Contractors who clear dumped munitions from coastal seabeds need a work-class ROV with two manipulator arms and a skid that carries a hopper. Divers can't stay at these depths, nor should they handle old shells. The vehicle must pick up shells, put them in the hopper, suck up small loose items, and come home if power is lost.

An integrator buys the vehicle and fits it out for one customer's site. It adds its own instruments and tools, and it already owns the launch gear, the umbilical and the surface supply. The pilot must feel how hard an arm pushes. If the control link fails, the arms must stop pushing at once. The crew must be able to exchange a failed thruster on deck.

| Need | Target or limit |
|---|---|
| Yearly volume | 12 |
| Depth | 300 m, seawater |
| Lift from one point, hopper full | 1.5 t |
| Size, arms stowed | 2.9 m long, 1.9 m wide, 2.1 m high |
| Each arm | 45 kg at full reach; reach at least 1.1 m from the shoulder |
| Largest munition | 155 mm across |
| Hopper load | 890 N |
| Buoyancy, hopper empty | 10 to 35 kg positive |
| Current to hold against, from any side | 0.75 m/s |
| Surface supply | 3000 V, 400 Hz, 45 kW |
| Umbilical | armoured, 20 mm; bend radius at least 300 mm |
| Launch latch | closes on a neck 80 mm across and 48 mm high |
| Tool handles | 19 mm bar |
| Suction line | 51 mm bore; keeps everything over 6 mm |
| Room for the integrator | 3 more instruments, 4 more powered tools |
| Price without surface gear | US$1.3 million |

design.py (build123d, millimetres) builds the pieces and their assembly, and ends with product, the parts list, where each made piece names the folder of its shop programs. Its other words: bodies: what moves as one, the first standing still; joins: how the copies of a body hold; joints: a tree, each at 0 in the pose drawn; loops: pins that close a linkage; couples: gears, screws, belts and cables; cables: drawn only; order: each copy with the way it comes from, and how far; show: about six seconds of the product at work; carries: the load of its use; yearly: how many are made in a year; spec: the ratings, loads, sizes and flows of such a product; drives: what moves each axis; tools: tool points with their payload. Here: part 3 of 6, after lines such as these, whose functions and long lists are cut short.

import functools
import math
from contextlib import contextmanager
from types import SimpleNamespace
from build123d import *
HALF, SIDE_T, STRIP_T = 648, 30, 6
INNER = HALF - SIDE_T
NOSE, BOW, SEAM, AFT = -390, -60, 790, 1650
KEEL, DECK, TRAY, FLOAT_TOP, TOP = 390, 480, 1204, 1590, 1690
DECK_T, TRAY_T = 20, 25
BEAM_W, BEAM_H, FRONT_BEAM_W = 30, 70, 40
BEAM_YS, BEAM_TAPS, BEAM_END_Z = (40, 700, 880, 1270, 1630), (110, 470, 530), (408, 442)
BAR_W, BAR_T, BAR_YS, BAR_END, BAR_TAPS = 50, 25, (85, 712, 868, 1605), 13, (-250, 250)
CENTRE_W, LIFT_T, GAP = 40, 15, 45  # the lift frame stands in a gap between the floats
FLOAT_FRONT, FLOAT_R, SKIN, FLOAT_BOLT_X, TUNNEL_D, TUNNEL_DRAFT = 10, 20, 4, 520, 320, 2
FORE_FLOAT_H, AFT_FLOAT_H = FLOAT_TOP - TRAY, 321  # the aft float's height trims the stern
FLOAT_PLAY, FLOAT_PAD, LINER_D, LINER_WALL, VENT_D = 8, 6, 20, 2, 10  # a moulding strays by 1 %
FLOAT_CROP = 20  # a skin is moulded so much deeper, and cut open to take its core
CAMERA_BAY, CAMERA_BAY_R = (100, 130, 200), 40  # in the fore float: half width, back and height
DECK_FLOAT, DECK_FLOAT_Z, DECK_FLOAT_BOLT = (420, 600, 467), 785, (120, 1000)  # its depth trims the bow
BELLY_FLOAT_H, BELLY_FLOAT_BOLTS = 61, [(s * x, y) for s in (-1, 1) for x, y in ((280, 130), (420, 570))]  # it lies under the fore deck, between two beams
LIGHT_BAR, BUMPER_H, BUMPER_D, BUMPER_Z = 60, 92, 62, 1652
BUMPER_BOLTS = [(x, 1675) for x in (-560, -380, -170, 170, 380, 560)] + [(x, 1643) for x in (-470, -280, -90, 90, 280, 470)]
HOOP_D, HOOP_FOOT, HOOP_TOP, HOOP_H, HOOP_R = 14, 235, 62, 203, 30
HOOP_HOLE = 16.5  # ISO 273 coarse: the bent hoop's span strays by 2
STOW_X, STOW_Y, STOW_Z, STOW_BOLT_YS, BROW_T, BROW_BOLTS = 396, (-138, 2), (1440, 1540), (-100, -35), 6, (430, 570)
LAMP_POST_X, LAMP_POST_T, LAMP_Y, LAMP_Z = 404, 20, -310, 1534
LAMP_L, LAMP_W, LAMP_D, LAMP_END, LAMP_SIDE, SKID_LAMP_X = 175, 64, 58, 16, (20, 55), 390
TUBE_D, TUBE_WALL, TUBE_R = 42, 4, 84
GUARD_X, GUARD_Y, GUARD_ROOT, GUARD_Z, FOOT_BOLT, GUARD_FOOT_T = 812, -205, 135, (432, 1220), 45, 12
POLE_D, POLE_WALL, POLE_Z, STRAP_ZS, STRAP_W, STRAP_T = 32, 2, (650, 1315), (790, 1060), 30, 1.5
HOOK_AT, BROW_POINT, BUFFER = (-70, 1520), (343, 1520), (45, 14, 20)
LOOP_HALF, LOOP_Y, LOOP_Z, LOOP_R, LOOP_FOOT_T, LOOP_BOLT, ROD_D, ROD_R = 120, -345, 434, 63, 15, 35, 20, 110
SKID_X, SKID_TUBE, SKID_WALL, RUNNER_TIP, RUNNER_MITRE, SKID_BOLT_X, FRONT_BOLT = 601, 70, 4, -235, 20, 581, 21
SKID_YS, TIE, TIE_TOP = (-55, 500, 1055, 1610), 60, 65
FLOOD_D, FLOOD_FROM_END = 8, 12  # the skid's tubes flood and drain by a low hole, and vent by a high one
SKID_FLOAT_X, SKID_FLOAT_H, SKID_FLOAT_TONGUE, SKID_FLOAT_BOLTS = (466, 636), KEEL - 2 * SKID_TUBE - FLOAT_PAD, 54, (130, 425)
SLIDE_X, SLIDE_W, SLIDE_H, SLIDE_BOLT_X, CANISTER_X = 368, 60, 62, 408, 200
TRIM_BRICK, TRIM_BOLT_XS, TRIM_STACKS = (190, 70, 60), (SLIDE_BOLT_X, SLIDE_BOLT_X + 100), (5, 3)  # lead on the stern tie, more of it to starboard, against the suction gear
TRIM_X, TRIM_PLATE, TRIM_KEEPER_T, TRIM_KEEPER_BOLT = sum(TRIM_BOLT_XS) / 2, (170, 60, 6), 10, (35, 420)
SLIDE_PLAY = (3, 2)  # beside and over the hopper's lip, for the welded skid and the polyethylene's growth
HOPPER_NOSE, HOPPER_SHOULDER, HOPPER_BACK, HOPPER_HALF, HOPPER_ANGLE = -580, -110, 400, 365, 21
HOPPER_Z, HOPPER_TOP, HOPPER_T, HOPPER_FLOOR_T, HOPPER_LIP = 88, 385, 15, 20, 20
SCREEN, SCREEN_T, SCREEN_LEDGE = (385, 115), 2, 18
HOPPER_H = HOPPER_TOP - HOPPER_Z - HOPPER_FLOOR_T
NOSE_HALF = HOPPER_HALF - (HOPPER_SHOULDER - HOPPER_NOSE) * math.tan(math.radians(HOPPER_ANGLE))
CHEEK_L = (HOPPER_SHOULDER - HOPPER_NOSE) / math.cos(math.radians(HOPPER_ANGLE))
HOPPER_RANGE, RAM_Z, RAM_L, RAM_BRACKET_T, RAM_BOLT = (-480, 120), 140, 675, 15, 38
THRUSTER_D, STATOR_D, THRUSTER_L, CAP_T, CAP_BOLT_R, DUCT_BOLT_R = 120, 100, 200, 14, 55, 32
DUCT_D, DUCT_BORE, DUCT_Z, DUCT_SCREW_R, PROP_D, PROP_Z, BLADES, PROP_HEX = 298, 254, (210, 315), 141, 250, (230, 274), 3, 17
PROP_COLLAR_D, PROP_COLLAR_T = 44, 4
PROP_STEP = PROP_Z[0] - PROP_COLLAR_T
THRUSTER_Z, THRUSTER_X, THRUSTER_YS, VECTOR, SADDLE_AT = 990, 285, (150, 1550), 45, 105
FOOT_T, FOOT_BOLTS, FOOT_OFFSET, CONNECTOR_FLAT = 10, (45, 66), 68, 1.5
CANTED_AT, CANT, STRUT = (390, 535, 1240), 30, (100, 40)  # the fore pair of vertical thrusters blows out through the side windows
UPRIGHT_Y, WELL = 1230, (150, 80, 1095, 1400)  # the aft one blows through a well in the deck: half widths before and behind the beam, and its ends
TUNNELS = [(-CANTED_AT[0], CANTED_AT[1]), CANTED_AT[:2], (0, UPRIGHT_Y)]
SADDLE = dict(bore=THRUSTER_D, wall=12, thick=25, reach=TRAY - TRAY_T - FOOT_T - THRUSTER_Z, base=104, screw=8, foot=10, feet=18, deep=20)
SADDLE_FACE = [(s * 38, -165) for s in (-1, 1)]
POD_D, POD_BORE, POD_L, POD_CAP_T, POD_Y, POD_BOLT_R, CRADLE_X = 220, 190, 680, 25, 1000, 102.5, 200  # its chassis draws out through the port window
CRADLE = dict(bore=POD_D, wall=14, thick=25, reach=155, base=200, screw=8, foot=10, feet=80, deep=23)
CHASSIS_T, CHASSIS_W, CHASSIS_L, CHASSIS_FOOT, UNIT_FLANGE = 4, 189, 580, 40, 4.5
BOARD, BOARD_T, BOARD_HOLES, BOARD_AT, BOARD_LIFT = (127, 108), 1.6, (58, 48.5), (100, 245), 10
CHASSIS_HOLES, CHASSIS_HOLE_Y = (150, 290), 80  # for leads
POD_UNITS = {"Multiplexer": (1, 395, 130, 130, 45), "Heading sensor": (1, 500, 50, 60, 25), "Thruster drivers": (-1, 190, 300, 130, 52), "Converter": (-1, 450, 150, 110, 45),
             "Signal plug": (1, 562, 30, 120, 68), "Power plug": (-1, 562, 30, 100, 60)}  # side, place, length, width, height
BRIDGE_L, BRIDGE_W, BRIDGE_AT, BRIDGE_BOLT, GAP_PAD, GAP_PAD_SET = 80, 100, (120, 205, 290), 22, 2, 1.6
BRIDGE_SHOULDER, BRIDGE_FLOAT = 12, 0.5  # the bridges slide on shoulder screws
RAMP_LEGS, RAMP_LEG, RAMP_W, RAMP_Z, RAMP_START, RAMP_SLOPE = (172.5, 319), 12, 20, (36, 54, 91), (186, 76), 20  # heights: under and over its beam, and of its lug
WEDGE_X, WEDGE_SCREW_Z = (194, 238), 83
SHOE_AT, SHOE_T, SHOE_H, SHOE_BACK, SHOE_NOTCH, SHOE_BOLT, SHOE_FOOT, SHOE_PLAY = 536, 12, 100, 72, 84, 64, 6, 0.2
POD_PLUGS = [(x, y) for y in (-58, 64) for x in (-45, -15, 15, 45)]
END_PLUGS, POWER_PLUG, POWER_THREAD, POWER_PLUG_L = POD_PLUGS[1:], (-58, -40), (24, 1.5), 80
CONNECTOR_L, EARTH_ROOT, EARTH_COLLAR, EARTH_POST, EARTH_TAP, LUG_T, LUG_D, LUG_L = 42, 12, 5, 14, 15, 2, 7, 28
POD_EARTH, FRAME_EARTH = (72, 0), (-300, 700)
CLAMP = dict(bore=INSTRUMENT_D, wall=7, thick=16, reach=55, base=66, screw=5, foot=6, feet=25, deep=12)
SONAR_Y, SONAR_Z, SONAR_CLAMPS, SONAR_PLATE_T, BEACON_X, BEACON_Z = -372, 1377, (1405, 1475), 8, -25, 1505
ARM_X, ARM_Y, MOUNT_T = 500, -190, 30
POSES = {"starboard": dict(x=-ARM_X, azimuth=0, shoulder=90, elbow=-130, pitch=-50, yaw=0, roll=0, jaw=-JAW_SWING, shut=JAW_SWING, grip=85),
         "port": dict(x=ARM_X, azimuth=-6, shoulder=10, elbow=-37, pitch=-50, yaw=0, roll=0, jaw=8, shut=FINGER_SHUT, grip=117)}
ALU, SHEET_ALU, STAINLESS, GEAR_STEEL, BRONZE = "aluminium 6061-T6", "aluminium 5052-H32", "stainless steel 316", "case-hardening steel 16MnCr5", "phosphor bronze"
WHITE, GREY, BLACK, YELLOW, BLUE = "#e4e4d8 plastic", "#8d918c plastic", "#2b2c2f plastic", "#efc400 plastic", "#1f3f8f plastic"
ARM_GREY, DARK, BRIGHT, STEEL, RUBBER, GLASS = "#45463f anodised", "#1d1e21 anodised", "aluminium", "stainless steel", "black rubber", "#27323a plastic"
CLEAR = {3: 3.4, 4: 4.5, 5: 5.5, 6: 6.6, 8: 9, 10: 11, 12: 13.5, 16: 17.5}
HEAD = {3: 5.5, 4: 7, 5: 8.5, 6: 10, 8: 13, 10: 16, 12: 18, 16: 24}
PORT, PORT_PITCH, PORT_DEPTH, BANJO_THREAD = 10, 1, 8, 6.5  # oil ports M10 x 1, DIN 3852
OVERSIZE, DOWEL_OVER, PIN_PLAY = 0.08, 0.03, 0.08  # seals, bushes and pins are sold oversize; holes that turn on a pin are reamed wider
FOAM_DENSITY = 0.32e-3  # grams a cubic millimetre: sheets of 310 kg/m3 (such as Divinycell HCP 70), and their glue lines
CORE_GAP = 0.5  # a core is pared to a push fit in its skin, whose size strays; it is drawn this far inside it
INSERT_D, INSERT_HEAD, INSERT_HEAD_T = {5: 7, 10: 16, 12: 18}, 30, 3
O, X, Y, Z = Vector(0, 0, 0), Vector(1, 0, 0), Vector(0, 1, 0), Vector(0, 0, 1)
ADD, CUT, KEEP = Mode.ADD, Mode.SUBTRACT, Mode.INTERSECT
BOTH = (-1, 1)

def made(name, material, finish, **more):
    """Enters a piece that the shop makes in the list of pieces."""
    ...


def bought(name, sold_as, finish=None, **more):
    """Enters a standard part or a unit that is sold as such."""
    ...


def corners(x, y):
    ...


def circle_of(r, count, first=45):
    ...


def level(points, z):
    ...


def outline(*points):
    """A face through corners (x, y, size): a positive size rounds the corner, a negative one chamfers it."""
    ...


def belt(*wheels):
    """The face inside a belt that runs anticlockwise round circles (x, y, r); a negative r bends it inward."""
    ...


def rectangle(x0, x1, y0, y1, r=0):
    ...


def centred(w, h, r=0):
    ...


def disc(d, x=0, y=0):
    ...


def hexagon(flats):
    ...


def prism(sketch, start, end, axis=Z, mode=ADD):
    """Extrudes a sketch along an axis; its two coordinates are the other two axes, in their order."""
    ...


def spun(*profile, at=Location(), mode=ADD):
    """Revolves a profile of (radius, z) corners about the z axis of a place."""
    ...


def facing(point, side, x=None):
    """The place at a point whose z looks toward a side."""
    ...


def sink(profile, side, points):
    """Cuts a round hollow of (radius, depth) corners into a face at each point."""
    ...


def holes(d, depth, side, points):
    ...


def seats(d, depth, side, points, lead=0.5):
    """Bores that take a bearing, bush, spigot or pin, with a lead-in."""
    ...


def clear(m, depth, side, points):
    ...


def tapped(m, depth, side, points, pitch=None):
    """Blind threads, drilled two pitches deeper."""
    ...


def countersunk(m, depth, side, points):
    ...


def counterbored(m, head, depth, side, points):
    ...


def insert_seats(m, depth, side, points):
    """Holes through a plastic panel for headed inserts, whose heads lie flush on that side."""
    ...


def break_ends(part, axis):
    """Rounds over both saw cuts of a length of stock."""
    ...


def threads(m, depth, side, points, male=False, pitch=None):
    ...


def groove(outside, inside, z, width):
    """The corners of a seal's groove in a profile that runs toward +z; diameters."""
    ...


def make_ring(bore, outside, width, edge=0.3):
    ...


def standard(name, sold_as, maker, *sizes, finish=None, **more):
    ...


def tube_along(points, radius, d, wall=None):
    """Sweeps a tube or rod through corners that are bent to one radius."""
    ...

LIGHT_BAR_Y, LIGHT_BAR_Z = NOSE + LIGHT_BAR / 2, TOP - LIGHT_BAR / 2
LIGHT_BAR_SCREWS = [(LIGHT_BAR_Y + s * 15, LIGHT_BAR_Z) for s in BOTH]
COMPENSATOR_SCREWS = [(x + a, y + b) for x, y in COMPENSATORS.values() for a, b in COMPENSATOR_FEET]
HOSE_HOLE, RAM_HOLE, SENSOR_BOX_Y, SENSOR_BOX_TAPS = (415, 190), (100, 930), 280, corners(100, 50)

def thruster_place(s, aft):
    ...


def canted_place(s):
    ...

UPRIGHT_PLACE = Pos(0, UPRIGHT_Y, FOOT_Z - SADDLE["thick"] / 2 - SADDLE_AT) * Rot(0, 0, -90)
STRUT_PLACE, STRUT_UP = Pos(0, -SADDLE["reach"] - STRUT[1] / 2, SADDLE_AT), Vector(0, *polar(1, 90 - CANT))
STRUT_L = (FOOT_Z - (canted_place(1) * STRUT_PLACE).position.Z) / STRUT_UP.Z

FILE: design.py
FOOT_PLACES = {"level": facing((0, -SADDLE["reach"], SADDLE_AT), -Y, Z), "upright": facing((0, SADDLE_FACE[0][1] - FOOT_OFFSET, SADDLE_AT + SADDLE["thick"] / 2), Z, -Y),
               "canted": STRUT_PLACE * facing((0, 0, STRUT_L), STRUT_UP, X.cross(STRUT_UP)) * Pos(FOOT_OFFSET, 0, 0)}
MIDDLE_SCREWS, HEEL_SCREWS = [(0, s * SADDLE["feet"]) for s in BOTH], [(-FOOT_OFFSET, x) for x, _ in SADDLE_FACE]


def thrusters_of(aft):
    """Name, place and mounting of each thruster on one tray."""
    verticals = [("aft vertical thruster", UPRIGHT_PLACE, "upright")] if aft else [(f"{side} vertical thruster", canted_place(s), "canted") for s, side in zip(BOTH, POSES)]
    return verticals + [(f"{'aft' if aft else 'fore'} {side} thruster", thruster_place(s, aft), "level") for s, side in zip(BOTH, POSES)]


def foot_screws(aft):
    return [tuple((place * FOOT_PLACES[mount] * Pos(*p)).position)[:2] for _, place, mount in thrusters_of(aft) for p in corners(*FOOT_BOLTS)]


def tray(shape, aft):
    bars, way = BAR_YS[2:] if aft else BAR_YS[:2], DUCT_D + 8
    ways = [disc(way, 0, UPRIGHT_Y)] if aft else [belt(*[(s * (CANTED_AT[0] + out), CANTED_AT[1], way / 2) for out in (0, 30)]) for s in BOTH]
    with BuildPart() as part:
        prism(shape, -TRAY_T, 0)
        prism(ways, -TRAY_T, 0, mode=CUT)
        countersunk(8, TRAY_T, Z, [(x, y, 0) for x in BAR_TAPS for y in bars])
        insert_seats(12, TRAY_T, Z, level(foot_screws(aft), 0))
        clear(12, TRAY_T, Z, [(s * FLOAT_BOLT_X, y, 0) for s in BOTH for y in bars])
        if aft:
            insert_seats(10, TRAY_T, Z, level(COMPENSATOR_SCREWS, 0))
        else:
            countersunk(8, TRAY_T, Z, [(x, SENSOR_BOX_Y + y, 0) for x, y in SENSOR_BOX_TAPS])
    return part.part


@made("Fore tray", "PP", GREY)
def make_fore_tray():
    return tray(outline((1 - INNER, FLOAT_FRONT, 5), (0, -50, 600), (INNER - 1, FLOAT_FRONT, 5), (INNER - 1, SEAM - GAP, 5), (1 - INNER, SEAM - GAP, 5)), False)


@made("Aft tray", "PP", GREY)
def make_aft_tray():
    return tray(rectangle(1 - INNER, INNER - 1, SEAM + GAP, AFT - 10, 5), True)


# ================================================================ floats: a block of ready-made closed-cell foam in a rotomoulded skin, over a welded lid
def rounded_block(shape, low, high, r):
    with BuildPart() as part:
        prism(shape, low, high)
        fillet(part.edges().filter_by(Plane.XY), r)
    return part.part


def camera_bay(w):
    return rectangle(-CAMERA_BAY[0] - w, CAMERA_BAY[0] + w, -100, CAMERA_BAY[1] + w, CAMERA_BAY_R + w)


def tunnel_flare(run):
    return run * math.tan(math.radians(TUNNEL_DRAFT))


def main_float(front, back, h, w):
    """Its body as moulded, w in from the outside."""
    half, waist = INNER - FLOAT_PLAY - w, TUNNEL_D / 2 + w
    with BuildPart() as part:
        prism(rectangle(-half, half, front + w, back - w), w - FLOAT_CROP, h - w)
        if front < SEAM:  # the tilting camera swings back into it
            add(rounded_block(camera_bay(w), -100, CAMERA_BAY[2] + w, 30 + w), mode=CUT)
        for x, y in [p for p in TUNNELS if front < p[1] < back]:  # drafted from the mould's parting
            spun((0, -FLOAT_CROP), (waist + tunnel_flare(h / 2 + FLOAT_CROP), -FLOAT_CROP), (waist, h / 2), (waist + tunnel_flare(h / 2), h), (0, h), at=Pos(x, y), mode=CUT)
        fillet([e for e in part.edges() if is_sharp(part.part, e)], FLOAT_R - w)
    return part.part


def is_sharp(solid, edge):
    faces = [face for face in solid.faces() if any(edge.is_same(other) for other in face.edges())]
    return len(faces) == 2 and faces[0].normal_at(edge @ 0.5).cross(faces[1].normal_at(edge @ 0.5)).length > 0.1


@functools.cache
def fore_float(w):
    return main_float(FLOAT_FRONT, SEAM - GAP, FORE_FLOAT_H, w)


@functools.cache
def aft_float(w):
    return main_float(SEAM + GAP, AFT - 10, AFT_FLOAT_H, w)


@functools.cache
def deck_float(w):
    a, b, h = DECK_FLOAT
    return rounded_block(centred(a - 2 * w, b - 2 * w, 40 - w), w - FLOAT_CROP, h - w, FLOAT_R - w)


@functools.cache
def belly_float(w):
    half, edge = INNER - FLOAT_PLAY - w, BEAM_W / 2 + FLOAT_PLAY + w
    ways = [disc(155 + 2 * w, s * HOSE_HOLE[0], HOSE_HOLE[1]) for s in BOTH]
    return rounded_block(rectangle(-half, half, BEAM_YS[0] + edge, BEAM_YS[1] - edge, 40 - w) - ways, w - FLOAT_CROP, BELLY_FLOAT_H - w, FLOAT_R - w)


@functools.cache
def skid_float(w):
    """It fills one bay of the skid; its tongue passes inside the post ahead. The origin is under that post's middle."""
    post = (SKID_TUBE + FLOAT_PLAY) / 2 + w
    x0, x1, y1, tip, r = SKID_FLOAT_X[0] - SKID_X + w, SKID_FLOAT_X[1] - SKID_X - w, SKID_YS[1] - SKID_YS[0] - post, post - SKID_FLOAT_TONGUE, 12 - w
    return rounded_block(outline((x0, tip, r), (-post, tip, r), (-post, post, 4 + w), (x1, post, r), (x1, y1, r), (x0, y1, r)), w - FLOAT_CROP, SKID_FLOAT_H - w, 9 - w)


FLOATS = {"Fore float": SimpleNamespace(body=fore_float, high=FORE_FLOAT_H, bolts=[(s * FLOAT_BOLT_X, y) for s in BOTH for y in BAR_YS[:2]], vents=[(0, 400), (520, 200)], tunnels=TUNNELS[:2], litres=252),
          "Aft float": SimpleNamespace(body=aft_float, high=AFT_FLOAT_H, bolts=[(s * FLOAT_BOLT_X, y) for s in BOTH for y in BAR_YS[2:]], vents=[(350, 1200), (-520, 1000)], tunnels=TUNNELS[2:], litres=272),
          "Deck float": SimpleNamespace(body=deck_float, high=DECK_FLOAT[2], bolts=[(s * DECK_FLOAT_BOLT[0], DECK_FLOAT_BOLT[1] - DECK_FLOAT_Z) for s in BOTH], vents=[(180, -260), (180, 260)], tunnels=[], litres=110),
          "Belly float": SimpleNamespace(body=belly_float, high=BELLY_FLOAT_H, bolts=BELLY_FLOAT_BOLTS, vents=[(0, 370), (540, 420)], tunnels=[], litres=36),
          "Skid float": SimpleNamespace(body=skid_float, high=SKID_FLOAT_H, bolts=[(0, y) for y in SKID_FLOAT_BOLTS], vents=[(-70, 280), (-80, 470)], tunnels=[], litres=18.7)}


def above(height):
    split(bisect_by=Plane.XY.offset(height), keep=Keep.TOP)


def skin(name):
    """It only fends off knocks, and floods through its vents. Its holes are drilled after moulding, so that shrinkage doesn't move them."""
    sizes = FLOATS[name]
    with BuildPart() as part:
        add(sizes.body(0))
        add(sizes.body(SKIN), mode=CUT)
        above(SKIN)
        holes(LINER_D, sizes.high, -Z, level(sizes.bolts, 0))
        if name != "Deck float":  # that one stands on edge, and vents through its lid
            holes(VENT_D, sizes.high, -Z, level(sizes.vents, 0))
    return part.part


def float_lid(name):
    """A sheet that is welded to the skin's rim once the core is in."""
    sizes = FLOATS[name]
    rim = section(sizes.body(0), Plane.XY.offset(SKIN))
    with BuildPart() as part:
        extrude(rim, SKIN, dir=-Z)
        holes(LINER_D, SKIN, -Z, level(sizes.bolts, 0))
        holes(VENT_D, SKIN, -Z, level(sizes.vents, 0))
    return part.part


def liner(name):
    """A pipe for a bolt, pushed through the core and welded into skin and lid."""
    with BuildPart() as part:
        prism(disc(LINER_D) - disc(LINER_D - 2 * LINER_WALL), 0, FLOATS[name].high)
    return part.part


def make_core(name):
    """Its sides are straight, so that it slides into the open skin."""
    sizes, w = FLOATS[name], SKIN + CORE_GAP
    with BuildPart() as part:
        add(sizes.body(w))
        above(SKIN)
        for x, y in sizes.tunnels:
            prism(disc(TUNNEL_D + 2 * (w + tunnel_flare(sizes.high / 2)), x, y), 0, sizes.high, mode=CUT)
        if name == "Fore float":
            prism(camera_bay(w + CORE_GAP), 0, sizes.high, mode=CUT)
            prism(bay_mouth(CORE_GAP), 0, sizes.high, mode=CUT)
        holes(LINER_D + 0.1, sizes.high, -Z, level(sizes.bolts, 0))
    return part.part


def bay_mouth(w):
    """The strip of the fore float's face in which the camera bay's edges are rounded."""
    half = CAMERA_BAY[0] + FLOAT_R + 1 + w
    return rectangle(-half, half, 0, FLOAT_FRONT + FLOAT_R + 1 + w)


def make_bay_core():
    """It fills the fore float over the camera's bay, and goes in before the main core."""
    w = SKIN + CORE_GAP
    with BuildPart() as part:
        add(fore_float(w))
        above(CAMERA_BAY[2] + w + CORE_GAP)
        prism((camera_bay(w) + bay_mouth(0)).face(), 0, FORE_FLOAT_H, mode=KEEP)
    return part.part


FOAM, BAY_LITRES = "subsea buoyancy block, rigid closed-cell cross-linked PVC, 310 kg/m3, for 450 m: bonded sheets, cut to size", 4.4
for float_name, float_sizes in FLOATS.items():
    standard(float_name + " core", f"{FOAM}, {float_sizes.litres} L", make_core, float_name, finish="#d9cfa8 plastic", material="PVC", grams=round(float_sizes.litres * 1e6 * FOAM_DENSITY))
standard("Bay core", f"{FOAM}, {BAY_LITRES} L", make_bay_core, finish="#d9cfa8 plastic", material="PVC", grams=round(BAY_LITRES * 1e6 * FOAM_DENSITY))


@bought("Float pad", "self-adhesive hollow rubber strip 20 x 9, open at its ends", RUBBER, material="rubber EPDM")
def make_float_pad():  # it holds a skid float down, whatever its height comes out as; drawn as squeezed
    with BuildPart() as part:
        prism(rectangle(-10, 10, SKID_FLOAT_BOLTS[0] + 20, SKID_FLOAT_BOLTS[1] - 20), -FLOAT_PAD - 1, 0)
    return part.part


@bought("Float buffer", "self-adhesive rubber buffer 45 x 14 x 20", RUBBER, material="rubber EPDM")
def make_float_buffer():
    """It stands on the front tie, ahead of the skid float's tongue."""
    with BuildPart() as part:
        prism(centred(*BUFFER[:2], 2), 0, BUFFER[2])
    return part.part


@made("Fore float", "HDPE", YELLOW)
def make_fore_float():
    return skin("Fore float")


@made("Fore float lid", "HDPE", YELLOW)
def make_fore_float_lid():
    return float_lid("Fore float")


@made("Fore float liner", "HDPE", YELLOW)
def make_fore_float_liner():
    return liner("Fore float")


@made("Aft float", "HDPE", YELLOW)
def make_aft_float():
    return skin("Aft float")


@made("Aft float lid", "HDPE", YELLOW)
def make_aft_float_lid():
    return float_lid("Aft float")


@made("Aft float liner", "HDPE", YELLOW)
def make_aft_float_liner():
    return liner("Aft float")


@made("Deck float", "HDPE", YELLOW)
def make_deck_float():
    return skin("Deck float")


@made("Deck float lid", "HDPE", YELLOW)
def make_deck_float_lid():
    return float_lid("Deck float")


@made("Deck float liner", "HDPE", YELLOW)
def make_deck_float_liner():
    return liner("Deck float")


@made("Belly float", "HDPE", YELLOW)
def make_belly_float():
    return skin("Belly float")


@made("Belly float lid", "HDPE", YELLOW)
def make_belly_float_lid():
    return float_lid("Belly float")


@made("Belly float liner", "HDPE", YELLOW)
def make_belly_float_liner():
    return liner("Belly float")


@made("Skid float", "HDPE", YELLOW)
def make_skid_float():
    return skin("Skid float")


@made("Skid float lid", "HDPE", YELLOW)
def make_skid_float_lid():
    return float_lid("Skid float")


@made("Skid float liner", "HDPE", YELLOW)
def make_skid_float_liner():
    return liner("Skid float")


# ================================================================ brow, bumper and guards
LAMP_POST_BOLTS = [LIGHT_BAR_Y + s * 16 for s in BOTH]
BROW_SCREWS = [(s * x, 1515) for s in BOTH for x in BROW_BOLTS]
BROW_POINTS = [(s * BROW_POINT[0], BROW_POINT[1]) for s in BOTH]  # spare tooling points, closed by screws
BUMPER_SECTION = [(0, -BUMPER_H / 2, 0), (0, BUMPER_H / 2, 0), (-BUMPER_D, BUMPER_H / 2, 40), (-BUMPER_D, -BUMPER_H / 2, 40)]

@made("Light bar", ALU, "#dcdcd2 paint")
def make_light_bar():
    h = LIGHT_BAR / 2
    with BuildPart() as part:
        prism(centred(LIGHT_BAR, LIGHT_BAR), -INNER, INNER, X)
        tapped(8, 18, -Y, [(x, -h, z - LIGHT_BAR_Z) for x, z in BUMPER_BOLTS])
        countersunk(6, LIGHT_BAR, -Y, [(BEACON_X + s * CLAMP["feet"], -h, 0) for s in BOTH])
        for s in BOTH:
            tapped(10, 23, X * s, [(s * INNER, y - LIGHT_BAR_Y, 0) for y, _ in LIGHT_BAR_SCREWS])
            countersunk(8, LIGHT_BAR, Z, [(s * (LAMP_POST_X + LAMP_POST_T / 2), y - LIGHT_BAR_Y, h) for y in LAMP_POST_BOLTS])
            holes(HOOP_HOLE, LIGHT_BAR, Z, [(s * HOOP_FOOT, (HOOP_HOLE - HOOP_D) / 2, h)])  # a set screw presses the hoop's leg against the front of its hole
            holes(8, h, Y, [(s * HOOP_FOOT, h, 12)])
    return part.part


@made("Bumper", "HDPE", "#30323a plastic")
def make_bumper():
    with BuildPart() as part:
        prism(outline(*BUMPER_SECTION), -HALF, HALF, X)
        sink([(9, 0), (9, BUMPER_D - 30), (4.5, BUMPER_D - 30), (4.5, BUMPER_D)], -Y, [(x, -BUMPER_D, z - BUMPER_Z) for x, z in BUMPER_BOLTS])
    return part.part


HOOP_PATH = [(-HOOP_FOOT, 0, -35), (-HOOP_FOOT, 0, 14), (-HOOP_TOP, 0, HOOP_H), (HOOP_TOP, 0, HOOP_H), (HOOP_FOOT, 0, 14), (HOOP_FOOT, 0, -35)]
GUARD_OUT, GUARD_HALF = GUARD_X - HALF - STRIP_T - GUARD_FOOT_T, (GUARD_Z[1] - GUARD_Z[0]) / 2
GUARD_PATH = [(0, 0, GUARD_HALF), (GUARD_OUT, 0, GUARD_HALF), (GUARD_OUT, GUARD_Y - GUARD_ROOT, GUARD_HALF), (GUARD_OUT, GUARD_Y - GUARD_ROOT, -GUARD_HALF), (GUARD_OUT, 0, -GUARD_HALF), (0, 0, -GUARD_HALF)]
LOOP_ROOT = BOW - FRONT_BEAM_W - LOOP_FOOT_T
LOOP_PATH = [(-LOOP_HALF, 0, 0), (-LOOP_HALF, LOOP_Y - LOOP_ROOT, 0), (LOOP_HALF, LOOP_Y - LOOP_ROOT, 0), (LOOP_HALF, 0, 0)]
ROD_PATH = [(-50, 0, 0), (GUARD_X - ARM_X, 0, 0), (GUARD_X - ARM_X, 190, 0)]


@made("Top hoop", STAINLESS, STEEL)
def make_top_hoop():
    with BuildPart() as part:
        tube_along(HOOP_PATH, HOOP_R, HOOP_D)
    return part.part


@made("Side guard", ALU, BRIGHT)
def make_side_guard():
    with BuildPart() as part:
        tube_along(GUARD_PATH, TUBE_R, TUBE_D, TUBE_WALL)
    return part.part


@made("Guard foot", SHEET_ALU, BRIGHT)
def make_guard_foot():
    with BuildPart() as part:
        prism(centred(2 * FOOT_BOLT + 32, 60, 12), 0, GUARD_FOOT_T)
        clear(10, GUARD_FOOT_T, -Z, [(-FOOT_BOLT, 0, 0), O, (FOOT_BOLT, 0, 0)])
    return part.part


@made("Guard pole", ALU, "#3d4352 anodised")
def make_guard_pole():
    """It is strapped inside the port guard."""
    with BuildPart() as part:
        prism(disc(POLE_D) - disc(POLE_D - 2 * POLE_WALL), 0, POLE_Z[1] - POLE_Z[0])
    return part.part


@bought("Pole strap", "self-fusing rubber tape 30, wound tight", RUBBER, material="rubber EPDM")
def make_pole_strap():
    around = lambda t: belt((0, 0, POLE_D / 2 + t), ((POLE_D + TUBE_D) / 2, 0, TUBE_D / 2 + t))
    with BuildPart() as part:
        prism(around(STRAP_T) - around(0), -STRAP_W / 2, STRAP_W / 2)
    return part.part


@made("Guard loop", STAINLESS, "#25282d paint")
def make_guard_loop():
    with BuildPart() as part:
        tube_along(LOOP_PATH, LOOP_R, TUBE_D, TUBE_WALL - 1)
    return part.part


@made("Loop foot", STAINLESS, "#25282d paint")
def make_loop_foot():
    with BuildPart() as part:
        prism(centred(2 * LOOP_HALF + 56, 76, 8), 0, LOOP_FOOT_T)
        clear(12, LOOP_FOOT_T, -Z, [(s * x, 0, 0) for s in BOTH for x in (LOOP_BOLT, LOOP_HALF)])
    return part.part


@made("Guard rod", STAINLESS, "#25282d paint")
def make_guard_rod():
    with BuildPart() as part:
        tube_along(ROD_PATH, ROD_R, ROD_D)
    return part.part


@made("Stowage block", "PP", "#eef0f2 plastic")
def make_stowage_block():
    """The stowed elbow parks against it. It is turned over for the other side."""
    length, half = INNER - STOW_X, (STOW_Z[1] - STOW_Z[0]) / 2
    with BuildPart() as part:
        prism(outline((0, STOW_Y[0], 10), (length, STOW_Y[0]), (length, STOW_Y[1]), (0, STOW_Y[1])), -half, half)
        tapped(10, 24, X, [(length, y, 0) for y in STOW_BOLT_YS])
        tapped(8, 24, Y, [(x - STOW_X, STOW_Y[1], s * 25) for x in BROW_BOLTS for s in BOTH])
        tapped(8, 24, -X, [(0, HOOK_AT[0], s * (HOOK_AT[1] - sum(STOW_Z) / 2)) for s in BOTH])
    return part.part


@bought("Lashing hook", "stainless swivel snap hook 130, with a screw lug", STEEL, material=STAINLESS, grams=120)
def make_lashing_hook():  # for the stowed arm's lashing; its gate isn't drawn
    with BuildPart() as part:
        prism(belt((0, 0, 11), (0, -22, 6)), 0, 3, X)
        spun((0, -90), (5, -90), (5, -62), (7, -58), (7, -14, 3), (0, -14), at=Pos(9, 0))
        add(Pos(9, 0, -103) * Rot(90, 0, 0) * Solid.make_torus(14, 3.5))
        clear(8, 3, -X, [O])
    return part.part


@made("Brow plate", SHEET_ALU, "#85868a anodised")
def make_brow_plate():
    half = [(205, 1540, 20), (270, 1486, 20), (INNER - 1, 1486, 3), (INNER - 1, 1562, 3), (250, 1562, 20), (215, 1580, 20)]
    with BuildPart() as part:
        prism(outline(*half, *[(-x, z, r) for x, z, r in half[::-1]]), 0, BROW_T)
        countersunk(8, BROW_T, -Z, level(BROW_SCREWS, 0))
        holes(8, BROW_T, -Z, level(BROW_POINTS, 0))
    return part.part


@made("Lamp post", "acetal (POM)", BLACK)
def make_lamp_post():
    top = TOP - LIGHT_BAR
    with BuildPart() as part:
        prism(outline((NOSE, top), (NOSE, 1585, 20), (LAMP_Y - 33, 1560, 20), (LAMP_Y - 33, LAMP_Z - 40, 30), (LAMP_Y + 33, LAMP_Z - 40, 30), (LAMP_Y + 33, top, 20)), 0, LAMP_POST_T)
        clear(8, LAMP_POST_T, -Z, [(LAMP_Y, LAMP_Z + s * LAMP_END, 0) for s in BOTH])
        tapped(8, 23, Y, [(y, top, LAMP_POST_T / 2) for y in LAMP_POST_BOLTS])
    return part.part


# ================================================================ skid and hopper
def box_tube(size, wall, start, end, axis):
    prism(centred(size, size, 2), start, end, axis)
    prism(centred(size - 2 * wall, size - 2 * wall), start, end, axis, CUT)


FLOAT_BOLT_YS = [post + y for post in SKID_YS[:3] for y in SKID_FLOAT_BOLTS]


@made("Runner", ALU, BRIGHT)
def make_runner():
    h, slant = SKID_TUBE / 2, 50 * math.tan(math.radians(RUNNER_MITRE))
    with BuildPart() as part:
        box_tube(SKID_TUBE, SKID_WALL, RUNNER_TIP - 50, AFT, Y)
        prism(outline((-50, RUNNER_TIP - slant), (50, RUNNER_TIP + slant), (50, RUNNER_TIP - 60), (-50, RUNNER_TIP - 60)), -h, h, mode=CUT)
        break_ends(part, Axis.Y)
        for s in BOTH:
            seats(13, SKID_WALL, Z * s, [(0, y, s * h) for y in FLOAT_BOLT_YS])  # rivet nuts above, drains below
    return part.part


@made("Skid rail", ALU, BRIGHT)
def make_skid_rail():
    h = SKID_TUBE / 2
    with BuildPart() as part:
        box_tube(SKID_TUBE, SKID_WALL, BOW - FRONT_BEAM_W, AFT, Y)
        break_ends(part, Axis.Y)
        holes(25, SKID_WALL, Z, [(0, y, h) for y in FLOAT_BOLT_YS])
        clear(10, SKID_WALL, -Z, [(0, y, -h) for y in FLOAT_BOLT_YS])
        seats(13, SKID_WALL, Z, [(s * (SKID_X - SKID_BOLT_X), y, h) for s in BOTH for y in BEAM_YS] + [(s * FRONT_BOLT, BOW - FRONT_BEAM_W / 2, h) for s in (-1, 0, 1)])  # rivet nuts
    return part.part


@made("Skid post", ALU, BRIGHT)
def make_skid_post():
    high = KEEL - 2 * SKID_TUBE
    with BuildPart() as part:
        box_tube(SKID_TUBE, SKID_WALL, 0, high, Z)
        holes(FLOOD_D, SKID_WALL, Y, [(0, SKID_TUBE / 2, z) for z in (FLOOD_FROM_END, high - FLOOD_FROM_END)])
    return part.part


@made("Skid tie", ALU, BRIGHT)
def make_skid_tie():
    end = SKID_X - SKID_TUBE / 2
    with BuildPart() as part:
        box_tube(TIE, SKID_WALL, -end, end, X)
        seats(13, SKID_WALL, Z, [(s * x, 0, TIE / 2) for s in BOTH for x in (CANISTER_X, *TRIM_BOLT_XS)])  # rivet nuts
        holes(FLOOD_D, TIE, -Z, [(0, 0, -TIE / 2)])
    return part.part


@made("Ram bracket", ALU, BRIGHT)
def make_ram_bracket():
    with BuildPart() as part:
        prism(outline((-110, 15, 3), (110, 15, 3), (45, RAM_Z + 85, 20), (-45, RAM_Z + 85, 20)), 0, RAM_BRACKET_T)
        clear(8, RAM_BRACKET_T, -Z, [(s * RAM_BOLT, RAM_Z, 0) for s in BOTH])
        holes(10, RAM_BRACKET_T, -Z, [(0, RAM_Z + 50, 0)])
    return part.part


@made("Hopper slide", "HDPE", BLACK)
def make_hopper_slide():
    half, low = SKID_YS[1] - SKID_YS[0] + TIE / 2, HOPPER_Z - TIE_TOP
    with BuildPart() as part:
        prism(rectangle(0, SLIDE_W, -half, half), 0, SLIDE_H)
        prism(rectangle(0, HOPPER_HALF + HOPPER_LIP + SLIDE_PLAY[0] - SLIDE_X, -half, half), low, low + HOPPER_FLOOR_T + SLIDE_PLAY[1], mode=CUT)
        sink([(10.5, 0), (10.5, 22), (CLEAR[10] / 2, 22), (CLEAR[10] / 2, SLIDE_H)], Z, [(SLIDE_BOLT_X - SLIDE_X, y - SKID_YS[1], SLIDE_H) for y in SKID_YS[:3]])
    return part.part


@made("Hopper floor", "HDPE", "#34373a plastic")
def make_hopper_floor():
    lip = HOPPER_HALF + HOPPER_LIP
    half = [(NOSE_HALF, HOPPER_NOSE), (HOPPER_HALF, HOPPER_SHOULDER, 20), (lip, HOPPER_SHOULDER + 20, 5), (lip, HOPPER_BACK, -8)]
    with BuildPart() as part:
        prism(outline(*half, *[(-p[0], *p[1:]) for p in half[::-1]]), 0, HOPPER_FLOOR_T)
        holes(12, HOPPER_FLOOR_T, -Z, [(x, y, 0) for x in (-150, -50, 50, 150) for y in range(-350, 351, 140)])  # drains
    return part.part


HOPPER_WALLS = {"nose": (2 * NOSE_HALF, 45 - HOPPER_ANGLE / 2, 45 - HOPPER_ANGLE / 2), "cheek": (CHEEK_L, 45 - HOPPER_ANGLE / 2, HOPPER_ANGLE / 2),
                "side": (HOPPER_BACK - HOPPER_SHOULDER, HOPPER_ANGLE / 2, 0), "back": (2 * (HOPPER_HALF - HOPPER_T), 0, 0)}  # outside length and both mitres


SCREEN_SCREWS = [(k * (SCREEN[0] / 2 - 20), s * (SCREEN[1] - SCREEN_LEDGE) / 2) for k in (-1, 0, 1) for s in BOTH]


def hopper_wall(which):
    length, first, last = HOPPER_WALLS[which]
    setback = lambda mitre: HOPPER_T * math.tan(math.radians(mitre))
    with BuildPart() as part:
        prism(outline((0, 0), (length, 0), (length - setback(last), HOPPER_T), (setback(first), HOPPER_T)), -HOPPER_H / 2, HOPPER_H / 2)
        if which == "cheek":
            prism(Pos(length / 2, 0) * centred(*SCREEN, 20), 0, SCREEN_T, Y, CUT)
            prism(Pos(length / 2, 0) * centred(*[size - 2 * SCREEN_LEDGE for size in SCREEN], 10), 0, HOPPER_T, Y, CUT)
            tapped(4, 9, -Y, [(length / 2 + x, SCREEN_T, z) for x, z in SCREEN_SCREWS])
        if which == "back":
            holes(24, HOPPER_T, -Y, [(length / 2, 0, RAM_Z - HOPPER_TOP + HOPPER_H / 2)])  # the rod's nut is drawn up with the hopper in, to line them up
    return part.part


@made("Hopper nose", "HDPE", "#34373a plastic")
def make_hopper_nose():
    return hopper_wall("nose")


@made("Hopper cheek", "HDPE", "#34373a plastic")
def make_hopper_cheek():
    return hopper_wall("cheek")


@made("Hopper side", "HDPE", "#34373a plastic")
def make_hopper_side():
    return hopper_wall("side")


@made("Hopper back", "HDPE", "#34373a plastic")
def make_hopper_back():
    return hopper_wall("back")


@bought("Drain screen", "sintered stainless mesh panel 2 mm, cut to size", "#c4ccd4 paint", grams=380)
def make_drain_screen():
    with BuildPart() as part:
        prism(centred(*[size - 0.6 for size in SCREEN], 20), -SCREEN_T, 0)
        clear(4, SCREEN_T, Z, level(SCREEN_SCREWS, 0))
    return part.part


RAM = "stainless hydraulic cylinder 40 / 25 x 600, rear flange"


@bought("Hopper cylinder", RAM, STEEL, grams=6500, threads=threads(8, 18, -Z, [(s * RAM_BOLT, 0, 0) for s in BOTH]))
def make_hopper_cylinder():
    with BuildPart() as part:
        spun((0, 0), (29, 0), (29, 45), (25, 45), (25, RAM_L - 45), (29, RAM_L - 45), (29, RAM_L, -2), (12.55, RAM_L), (12.55, RAM_L - 20), (20, RAM_L - 20), (20, 20), (0, 20))
        prism(centred(100, 58, 8), 0, 20)
        holes(8, 18, -Z, [(s * RAM_BOLT, 0, 0) for s in BOTH])
    return part.part


@bought("Hopper cylinder rod", RAM, STEEL, grams=2900, threads=threads(16, 42, Z, [(0, 0, RAM_L + 32)], True))
def make_hopper_cylinder_rod():
    shoulder = RAM_L - 10
    with BuildPart() as part:
        spun((0, 0), (19.95, 0), (19.95, 35), (12.5, 35), (12.5, shoulder - 8), (22, shoulder - 8), (22, shoulder), (8, shoulder), (8, shoulder + 42, -1), (0, shoulder + 42))
    return part.part


@bought("Filter canister", "basket strainer 51 mm, 4.8 mm mesh, quick-release basket", "#6f7478 plastic", grams=9000)
def make_filter_canister():
    span = SKID_YS[3] - SKID_YS[2]
    with BuildPart() as part:
        spun((0, 60), (95, 60, 20), (95, span - 70), (105, span - 70), (105, span - 35, 6), (0, span - 35), at=Pos(0, 0, 125) * Rot(-90, 0, 0))
        prism(disc(51, 0, 170), 10, 70, Y)
        prism(rectangle(-40, 40, -25, span + 25, 10), 0, 10)
        prism([rectangle(-35, 35, y, y + 30) for y in (100, span - 140)], 10, 45)
        clear(10, 10, -Z, [O, (0, span, 0)])
    return part.part


@bought("Trim weight", "slotted lead trim brick 190 x 70 x 60", "#6a6d72 paint", grams=8400)
def make_trim_weight():  # it slides onto its studs from astern, with the keeper off
    with BuildPart() as part:
        prism(centred(*TRIM_BRICK[:2], 8), 0, TRIM_BRICK[2])
        prism([belt(*[(x - TRIM_X, y, CLEAR[10] / 2) for y in (0, -TRIM_BRICK[1])]) for x in TRIM_BOLT_XS], 0, TRIM_BRICK[2], mode=CUT)
    return part.part


@made("Trim plate", STAINLESS, STEEL)
def make_trim_plate():  # it spreads the 4 kN of each nut over the lead, at 0.8 MPa
    with BuildPart() as part:
        prism(centred(*TRIM_PLATE[:2], 8), 0, TRIM_PLATE[2])
        clear(10, TRIM_PLATE[2], -Z, [(x - TRIM_X, 0, 0) for x in TRIM_BOLT_XS])
    return part.part


@made("Trim keeper", SHEET_ALU, BRIGHT)
def make_trim_keeper():
    """It hangs from the stern beam behind every brick of a stack, so that none can leave its studs. Five slack bricks at 2 g bend it with 100 MPa."""
    x, z = TRIM_KEEPER_BOLT
    half = [(20, TIE_TOP + 5, 10), (x + 16, KEEL, 20), (x + 16, KEEL + BEAM_H - 2, 6)]
    with BuildPart() as part:
        prism(outline(*half, *[(-a, b, r) for a, b, r in half[::-1]]), 0, TRIM_KEEPER_T)
        clear(10, TRIM_KEEPER_T, -Z, [(s * x, z, 0) for s in BOTH])
    return part.part


# ================================================================ thrusters (z toward the propeller)
THRUSTER_MOTOR = "frameless brushless DC motor 100 x 75, 600 V 3.5 kW, 22 Nm, with Hall sensors"
CONNECTOR_AT, EARTH_AT, OIL_AT = 35, (16, -36, 26), (0, 33, 3)
CONNECTOR_SEAT = [CONNECTOR_AT + s * 16 for s in BOTH]


@made("Thruster housing", ALU, DARK)
def make_thruster_housing():
    r = THRUSTER_D / 2
    with BuildPart() as part:
        spun((STATOR_D / 2, CAP_T, -1), (r, CAP_T, -0.5), (r, 165), (42, 192), (42, THRUSTER_L, -0.5), (17.5, THRUSTER_L, -0.5), (17.5, THRUSTER_L - 7), (15.5, THRUSTER_L - 7),
             (15.5, 166), (23.49, 166), (23.49, 152, -0.5), (46, 152), (46, 140), (STATOR_D / 2, 140))  # it is warmed to take stator and bearing
        tapped(5, 12, -Z, level(circle_of(CAP_BOLT_R, 4), CAP_T))
        tapped(5, 12, Z, level(circle_of(DUCT_BOLT_R, 4), THRUSTER_L))
        prism(rectangle(-r, r, -r - 1, CONNECTOR_FLAT - r), *CONNECTOR_SEAT, mode=CUT)  # for the connector's face seal
        holes(16, 12, -Y, [(0, -r, CONNECTOR_AT)])
    return part.part


@made("Thruster cap", ALU, DARK)
def make_thruster_cap():
    d = STATOR_D - 0.1
    with BuildPart() as part:
        spun((0, 3), (42, 3), (45, 0), (THRUSTER_D / 2, 0, -1), (THRUSTER_D / 2, CAP_T), (d / 2, CAP_T), *groove(d, 97, 20, 2.7), (d / 2, 26, -0.8), (23.5, 26, -0.5), (23.5, 11.7), (17, 11.7), (17, 9), (0, 9))
        clear(5, CAP_T, -Z, level(circle_of(CAP_BOLT_R, 4), 0))
        tapped(4, 9, Z, [EARTH_AT])
        holes(PORT, 23, -Z, [OIL_AT])  # from the compensator
    return part.part


@made("Thruster shaft", STAINLESS, STEEL)
def make_thruster_shaft():
    end = PROP_Z[1] - 0.5
    with BuildPart() as part:
        spun((0, 12), (10.004, 12, -0.5), (10.004, 26), (12.98, 26, -0.5), (12.98, 152, -0.5), (10.004, 152), (10.004, PROP_STEP), (0, PROP_STEP))
        prism(hexagon(PROP_HEX), PROP_STEP, end)
        tapped(8, 20, Z, [(0, 0, end)])
    return part.part


@made("Thrust collar", STAINLESS, STEEL)
def make_thrust_collar():
    """It goes on after bearing and seal. The screw's 2 kN and the thrust press the nylon hub on it with 2.3 MPa, and it on the shaft's step with 50."""
    with BuildPart() as part:
        prism(disc(PROP_COLLAR_D) - hexagon(PROP_HEX + 0.2), 0, PROP_COLLAR_T)
    return part.part


@bought("Thruster stator", THRUSTER_MOTOR, "copper", grams=3100)
def make_thruster_stator():
    with BuildPart() as part:
        spun((32, 45, 3), (47, 45, 3), (47, 55), ((STATOR_D + OVERSIZE) / 2, 55, -0.5), ((STATOR_D + OVERSIZE) / 2, 140, -0.5), (45, 140), (45, 149, 3), (32, 149, 3), (32, 140), (30, 140), (30, 55), (32, 55))
    return part.part


standard("Thruster rotor", THRUSTER_MOTOR, make_ring, 26, 58.4, 80, finish="steel", grams=1250)


@made("Duct", "HDPE", BLUE)
def make_duct():
    r, bore, (front, back) = DUCT_D / 2, DUCT_BORE / 2, DUCT_Z
    with BuildPart() as part:
        spun((133, front, 6), (r, front, 3), (r, 232, 100), (138, back, 2), (132, back, 2), (bore, 282, 120), (bore, 225, 30))
        holes(INSERT_D[5], 14, -Z, level(circle_of(DUCT_SCREW_R, 4, 0), front))
    return part.part


@made("Duct spider", ALU, DARK)
def make_duct_spider():
    tip = DUCT_SCREW_R + 7
    arm_corners = [(32, -32, 8), (40, -6, 12), (tip, -6, 4), (tip, 6, 4), (40, 6, 12)]
    with BuildPart() as part:
        prism(outline(*[(*tuple(Vector(x, y).rotate(Axis.Z, 90 * k))[:2], r) for k in range(4) for x, y, r in arm_corners]), THRUSTER_L, DUCT_Z[0])
        holes(26, 10, Z, [(0, 0, DUCT_Z[0])])
        clear(5, 10, Z, level(circle_of(DUCT_BOLT_R, 4) + circle_of(DUCT_SCREW_R, 4, 0), DUCT_Z[0]))
    return part.part


BLADE = ((18, 40, 18, 56), (55, 62, 13, 33), (92, 104, 8, 19), (127, 136, 4, 14))  # radius, chord, thickness, pitch angle: 900 N and 16 Nm at 1500 rpm


@made("Propeller", "PA12", "#a9adb2 plastic")
def make_propeller():
    h = PROP_Z[1] - PROP_Z[0]
    blade = Solid.make_loft([Plane.YZ.offset(r).location * Pos(0, h / 2) * Rot(0, 0, pitch) * Wire([Edge.make_ellipse(chord / 2, thick / 2)]) for r, chord, thick, pitch in BLADE])
    with BuildPart() as part:
        add([Rot(0, 0, 360 * k / BLADES) * blade for k in range(BLADES)])
        prism(disc(PROP_D), -10, h + 10, mode=KEEP)
        spun((0, 0), (30, 0), (30, h - 8, 10), (22, h), (0, h))
        prism(hexagon(PROP_HEX + 0.25), 0, h, mode=CUT)
    return part.part


def clamp_sizes(bore, wall, thick, reach, base, screw, foot, feet, deep):
    """Slit, half width of the lugs, and the place of the screw that draws them together."""
    slit = 5 if thick < 20 else 7
    return slit, slit / 2 + 2 * screw, bore / 2 + wall + HEAD[screw] / 2 + slit - 2


def collar(bore, wall, thick, reach, base, screw, foot, feet, deep):
    """A slit collar about z that stands on its foot at -y."""
    slit, lug, at = clamp_sizes(bore, wall, thick, reach, base, screw, foot, feet, deep)
    r, blend, top = bore / 2 + wall, slit, at + screw + 1
    hollow = math.sqrt((r + blend + 0.2) ** 2 - (lug + blend) ** 2)
    half = [(base / 2 - 3, 3 - reach, 3), (0, 0, r), (lug + blend, hollow, -blend), (lug - 3, top - 3, 3)]
    with BuildPart() as part:
        prism(belt(*half, *[(-x, y, size) for x, y, size in half[::-1]]), -thick / 2, thick / 2)
        prism([disc(bore + 0.05), rectangle(-slit / 2, slit / 2, 0, top)], -thick / 2, thick / 2, mode=CUT)
        clear(screw, lug + 2, X, [(lug + 2, at, 0)])
        holes(screw, lug + 2, -X, [(-lug - 2, at, 0)])
        tapped(foot, deep, -Y, [(s * feet, -reach, 0) for s in BOTH])
    return part.part


@made("Thruster saddle", ALU, DARK)
def make_thruster_saddle():
    t = SADDLE["thick"]
    with BuildPart() as part:
        add(collar(**SADDLE))
        prism(rectangle(-30, 30, -140, -84, 14), -t, t, mode=CUT)
        holes(10, t, Z, level(SADDLE_FACE, t / 2))
    return part.part


@made("Thruster foot", ALU, DARK)
def make_thruster_foot():  # spreads the thrust's moment over the tray
    (x, y), heel = FOOT_BOLTS, -FOOT_OFFSET - 12
    with BuildPart() as part:
        prism(outline((heel, -52, 4), (-x - 13, -y - 14, 12), (x + 14, -y - 14, 12), (x + 14, y + 14, 12), (-x - 13, y + 14, 12), (heel, 52, 4)), 0, FOOT_T)
        clear(12, FOOT_T, -Z, level(corners(x, y), 0))
        countersunk(10, FOOT_T, Z, level(MIDDLE_SCREWS + HEEL_SCREWS, FOOT_T))
    return part.part


STRUT_HEEL = 16


@made("Thruster strut", ALU, DARK)
def make_thruster_strut():  # holds a canted thruster's saddle under its foot
    w, t = STRUT[0] / 2, STRUT[1] / 2
    rise = t * math.tan(math.radians(CANT))
    with BuildPart() as part:
        prism(outline((-t, -STRUT_HEEL), (t, -STRUT_HEEL), (t, STRUT_L - rise), (-t, STRUT_L + rise)), -w, w, X)
        clear(10, STRUT[1], -Y, [(s * SADDLE["feet"], -t, 0) for s in BOTH])
        tapped(10, 18, STRUT_UP, [(x, 0, STRUT_L) for _, x in HEEL_SCREWS])
    return part.part


# ================================================================ electronics pod
CHASSIS_BOLTS = [(s * 50, 26) for s in BOTH]
SHOE_WAY = [SHOE_AT + s * (SHOE_T / 2 + 0.3) for s in BOTH]
STANDOFFS = [(x + a, b) for x in BOARD_AT for a, b in corners(*BOARD_HOLES)]


@made("Pod tube", ALU, DARK)
def make_pod_tube():
    with BuildPart() as part:
        spun((POD_BORE / 2 + 1, 0, -1), (POD_D / 2, 0), (POD_D / 2, POD_L), (POD_BORE / 2 + 1, POD_L, -1), (POD_BORE / 2 + 1, POD_L - 24), (POD_BORE / 2, POD_L - 30), (POD_BORE / 2, 30), (POD_BORE / 2 + 1, 24))  # the cones lead the heat bridges in
        for s, z in ((-1, 0), (1, POD_L)):
            tapped(6, 13, Z * s, level(circle_of(POD_BOLT_R, 6, 0), z))
    return part.part


def pod_cap(plugs, bolts):
    d = POD_BORE + 1.85
    with BuildPart() as part:
        spun((0, -20), (d / 2, -20, -1), *groove(d, 186, -10, 5.2), (d / 2, 0), (POD_D / 2, 0), (POD_D / 2, POD_CAP_T, -2), (0, POD_CAP_T))
        clear(6, POD_CAP_T, Z, level(circle_of(POD_BOLT_R, 6, 0), POD_CAP_T))
        sink([(8, 0), (8, 14), (7, 14), (7, POD_CAP_T + 20)], Z, level(plugs, POD_CAP_T))
        if bolts:
            tapped(6, 14, -Z, level(bolts, -20))
        else:
            m, pitch = POWER_THREAD
            sink([(m / 2, 0), (m / 2, 20), ((m - pitch) / 2, 20), ((m - pitch) / 2, POD_CAP_T + 20)], Z, [(*POWER_PLUG, POD_CAP_T)])
            tapped(8, EARTH_TAP, Z, [(*POD_EARTH, POD_CAP_T)])
    return part.part


@made("Pod lid", ALU, DARK)
def make_pod_lid():
    return pod_cap(POD_PLUGS, CHASSIS_BOLTS)


@made("Pod end", ALU, DARK)
def make_pod_end():
    return pod_cap([(0, 0)] + END_PLUGS, [])


@made("Pod cradle", "HDPE", BLACK)
def make_pod_cradle():
    return collar(**CRADLE)


def unit_screws(name):
    _, x, length, width, _ = POD_UNITS[name]
    return [(x + s * (length / 2 - 10), s * (width / 2 + 6)) for s in BOTH]


@made("Pod chassis", SHEET_ALU, BRIGHT)
def make_pod_chassis():
    """The lid carries its near end, the wedge clamps its middle in the bore, and two shoes steady its far end."""
    t, w = CHASSIS_T, CHASSIS_W / 2
    with BuildPart() as part:
        prism(outline((0, CHASSIS_FOOT), (0, -t, 2 * t + 1), (CHASSIS_L, -t), (CHASSIS_L, 0), (t, 0, t + 1), (t, CHASSIS_FOOT)), -w, w, Y)
        prism(outline((0, -70), (25, -70), (50, -w), (CHASSIS_L, -w, 5), (CHASSIS_L, w, 5), (50, w), (25, 70), (0, 70)), -t, CHASSIS_FOOT, mode=KEEP)
        clear(6, t, -X, [(0, y, z) for y, z in CHASSIS_BOLTS])
        holes(3, t, Z, level(STANDOFFS, 0))
        holes(4, t, Z, level([p for name in POD_UNITS for p in unit_screws(name)] + [(SHOE_AT, s * SHOE_BOLT) for s in BOTH], 0))
        holes(16, t, Z, [(x, s * CHASSIS_HOLE_Y, 0) for x in CHASSIS_HOLES for s in BOTH])
        countersunk(4, t, -Z, [(x, 0, -t) for x in RAMP_LEGS])
        prism([rectangle(*SHOE_WAY, s * SHOE_NOTCH, s * CHASSIS_W) for s in BOTH], -t, 0, mode=CUT)
    return part.part


@made("Chassis shoe", "acetal (POM)", BLACK)
def make_chassis_shoe():
    """It straddles the chassis' edge, and bears in the bore above and below it."""
    half, slot, toe = SHOE_H / 2, CHASSIS_T / 2 + 0.4, SHOE_BOLT - 6
    inside = outline((SHOE_BACK, -half, 2), (POD_BORE, -half), (POD_BORE, half), (SHOE_BACK, half, 2), (SHOE_BACK, SHOE_FOOT, 2.5), (toe, SHOE_FOOT), (toe, 0), (SHOE_BACK, 0))
    with BuildPart() as part:
        prism(disc(POD_BORE - SHOE_PLAY) & inside, -SHOE_T / 2, SHOE_T / 2)
        prism(belt((toe, -slot, slot), (SHOE_NOTCH + 0.3, -slot, slot)), -SHOE_T / 2, SHOE_T / 2, mode=CUT)
        clear(4, SHOE_FOOT, Y, [(SHOE_BOLT, SHOE_FOOT, 0)])
    return part.part


def ramp_height(x):
    return RAMP_START[1] - (x - RAMP_START[0]) * math.tan(math.radians(RAMP_SLOPE))


@made("Wedge ramp", ALU, BRIGHT)
def make_wedge_ramp():
    """It spans one servo board, and stands on the chassis right over the drivers."""
    (a, b), (c, d) = [(x - RAMP_LEG / 2, x + RAMP_LEG / 2) for x in RAMP_LEGS]
    under, over, top = RAMP_Z
    foot = RAMP_START[0] + (RAMP_START[1] - over) / math.tan(math.radians(RAMP_SLOPE))
    with BuildPart() as part:
        prism(outline((a, 0), (b, 0), (b, under, 6), (c, under, 6), (c, 0), (d, 0), (d, over, 6), (foot, over, 6), (*RAMP_START, 4.5), (RAMP_START[0], top, 1), (a, top, 1)), -RAMP_W / 2, RAMP_W / 2, Y)
        tapped(4, 10, -Z, [(x, 0, 0) for x in RAMP_LEGS])
        holes(6, RAMP_START[0] - a, -X, [(a, 0, WEDGE_SCREW_Z)])
    return part.part


@made("Pod wedge", "acetal (POM)", BLACK)
def make_pod_wedge():
    """1.5 Nm on its screw drive it up the ramp against the bore's crown, and press the heat bridges opposite with 1.7 kN. It is too steep to lock itself."""
    with BuildPart() as part:
        prism(outline(*[(x, ramp_height(x)) for x in WEDGE_X], *[(x, POD_BORE) for x in WEDGE_X[::-1]]), -RAMP_W / 2, RAMP_W / 2, Y)
        prism(disc(POD_BORE - 0.02), *WEDGE_X, X, KEEP)
        holes(9, WEDGE_X[1] - WEDGE_X[0], X, [(WEDGE_X[1], 0, WEDGE_SCREW_Z)])  # it rises and falls on its screw
    return part.part


@made("Servo board", "FR4", "green")
def make_servo_board():
    """Drives one arm's seven servo valves and its supply valve, and reads its six angle sensors."""
    with BuildPart() as part:
        prism(centred(*BOARD), 0, BOARD_T)
        holes(3.2, BOARD_T, -Z, level(corners(*BOARD_HOLES), 0))
    return part.part


@bought("Board spacer", "hexagon spacer M3 x 10, male and female", "brass", threads=threads(3, 4, Z, [O], True) + threads(3, 7, Z, [(0, 0, BOARD_LIFT)]))
def make_board_spacer():
    with BuildPart() as part:
        prism(hexagon(5.5), 0, BOARD_LIFT)
        prism(disc(3), -4, 0)
        holes(3, 7, Z, [(0, 0, BOARD_LIFT)])
    return part.part


DRIVERS_FACE = CHASSIS_T + POD_UNITS["Thruster drivers"][4]
BRIDGE_TAPS = [(x + s * BRIDGE_BOLT - POD_UNITS["Thruster drivers"][1], 0, DRIVERS_FACE - CHASSIS_T) for x in BRIDGE_AT for s in BOTH]


@made("Heat bridge", ALU, BRIGHT)
def make_heat_bridge():
    """Three of them lead the drivers' 600 W into the sea. Each floats on a gap pad, through which the wedge presses it into the bored tube with 70 kPa.
    Its back is spread with thermal paste: pad, paste and anodising cost 10 K. Its screws only keep it captive."""
    with BuildPart() as part:
        prism(disc(POD_BORE - 0.02) & rectangle(-BRIDGE_W / 2, BRIDGE_W / 2, DRIVERS_FACE + GAP_PAD_SET, POD_BORE), -BRIDGE_L / 2, BRIDGE_L / 2)
        counterbored(6, POD_BORE / 2 - DRIVERS_FACE - BRIDGE_SHOULDER + BRIDGE_FLOAT, POD_BORE / 2 - DRIVERS_FACE, Y, [(0, POD_BORE / 2, s * BRIDGE_BOLT) for s in BOTH])
    return part.part


@bought("Shoulder screw", "socket shoulder screw 6 x 12, thread M5 x 8, A4", STEEL, material=STAINLESS, threads=threads(5, 8, Z, [O], True))
def make_shoulder_screw():
    top = BRIDGE_SHOULDER + 4.5
    with BuildPart() as part:
        spun((0, -8), (2.5, -8, -0.6), (2.5, 0), (3, 0), (3, BRIDGE_SHOULDER), (5, BRIDGE_SHOULDER), (5, top, -0.5), (0, top))
        prism(hexagon(3), top - 2.5, top, mode=CUT)
    return part.part


@bought("Gap pad", "soft thermal gap pad 5 W/mK, 100 x 80 x 2", "#9aa4b0 rubber", material="silicone")
def make_gap_pad():
    with BuildPart() as part:
        prism(centred(BRIDGE_W, BRIDGE_L), DRIVERS_FACE, DRIVERS_FACE + GAP_PAD, Y)
        clear(6, GAP_PAD, -Y, [(0, DRIVERS_FACE, s * BRIDGE_BOLT) for s in BOTH])
    return part.part


def make_pod_unit(name):
    _, x, length, width, height = POD_UNITS[name]
    with BuildPart() as part:
        prism(centred(length, width + 24, 4), 0, UNIT_FLANGE)
        prism(centred(length, width, 4), UNIT_FLANGE, height)
        clear(4, UNIT_FLANGE, -Z, [(a - x, b * POD_UNITS[name][0], 0) for a, b in unit_screws(name)])
        if name == "Thruster drivers":
            holes(5, 10, Z, BRIDGE_TAPS)
    return part.part


for unit_name, sold, unit_grams in (("Multiplexer", "fibre-optic multiplexer and vehicle controller 24 V 25 W: video, Ethernet, RS-485, leak and low-oil inputs", 900),
                                    ("Heading sensor", "heading, roll and pitch sensor 24 V 2 W", 90),
                                    ("Thruster drivers", "brushless motor driver, seven channels, 600 V 10 A each, fused, with safe-torque-off input", 3600),
                                    ("Converter", "DC converter 600 V to 24 V 600 W, with fused outputs and stop relay", 1300),
                                    ("Signal plug", "keyed modular plug and socket with latch: motor, signal and fibre inserts", 260),
                                    ("Power plug", "keyed modular plug and socket with latch: 1000 V 100 A and 24 V 40 A inserts", 220)):
    standard(unit_name, sold, make_pod_unit, unit_name, finish="#7d8288 paint", grams=unit_grams, **({"threads": threads(5, 10, Z, BRIDGE_TAPS)} if unit_name == "Thruster drivers" else {}))

@bought("Power connector", "keyed subsea power connector M24 x 1.5, two poles 1000 V 100 A and earth, with its plug and locking sleeve", RUBBER, material=STAINLESS, grams=480,
        threads=threads(POWER_THREAD[0], 16, Z, [O], True, POWER_THREAD[1]))
def make_power_connector():
    r = POWER_THREAD[0] / 2
    with BuildPart() as part:
        spun((0, -16), (r, -16, -1), (r, 0), (18, 0), (18, 20), (21, 20), (21, 55, -1), (15, 55), (11, POWER_PLUG_L), (0, POWER_PLUG_L))
        prism(hexagon(38), 0, 10)
    return part.part


@bought("Depth sensor", "pressure transducer 40 bar, 24 V, M16", STEEL, grams=180, threads=threads(16, 10, Z, [O], True))
def make_depth_sensor():
    with BuildPart() as part:
        spun((0, -10), (8, -10, -0.8), (8, 0), (13, 0), (13, 40, 3), (0, 40))
        prism(hexagon(27), 0, 10)
    return part.part


# ================================================================ bought units; their masses are estimates from units of that rating
TANK_BOSS = (60, 30)
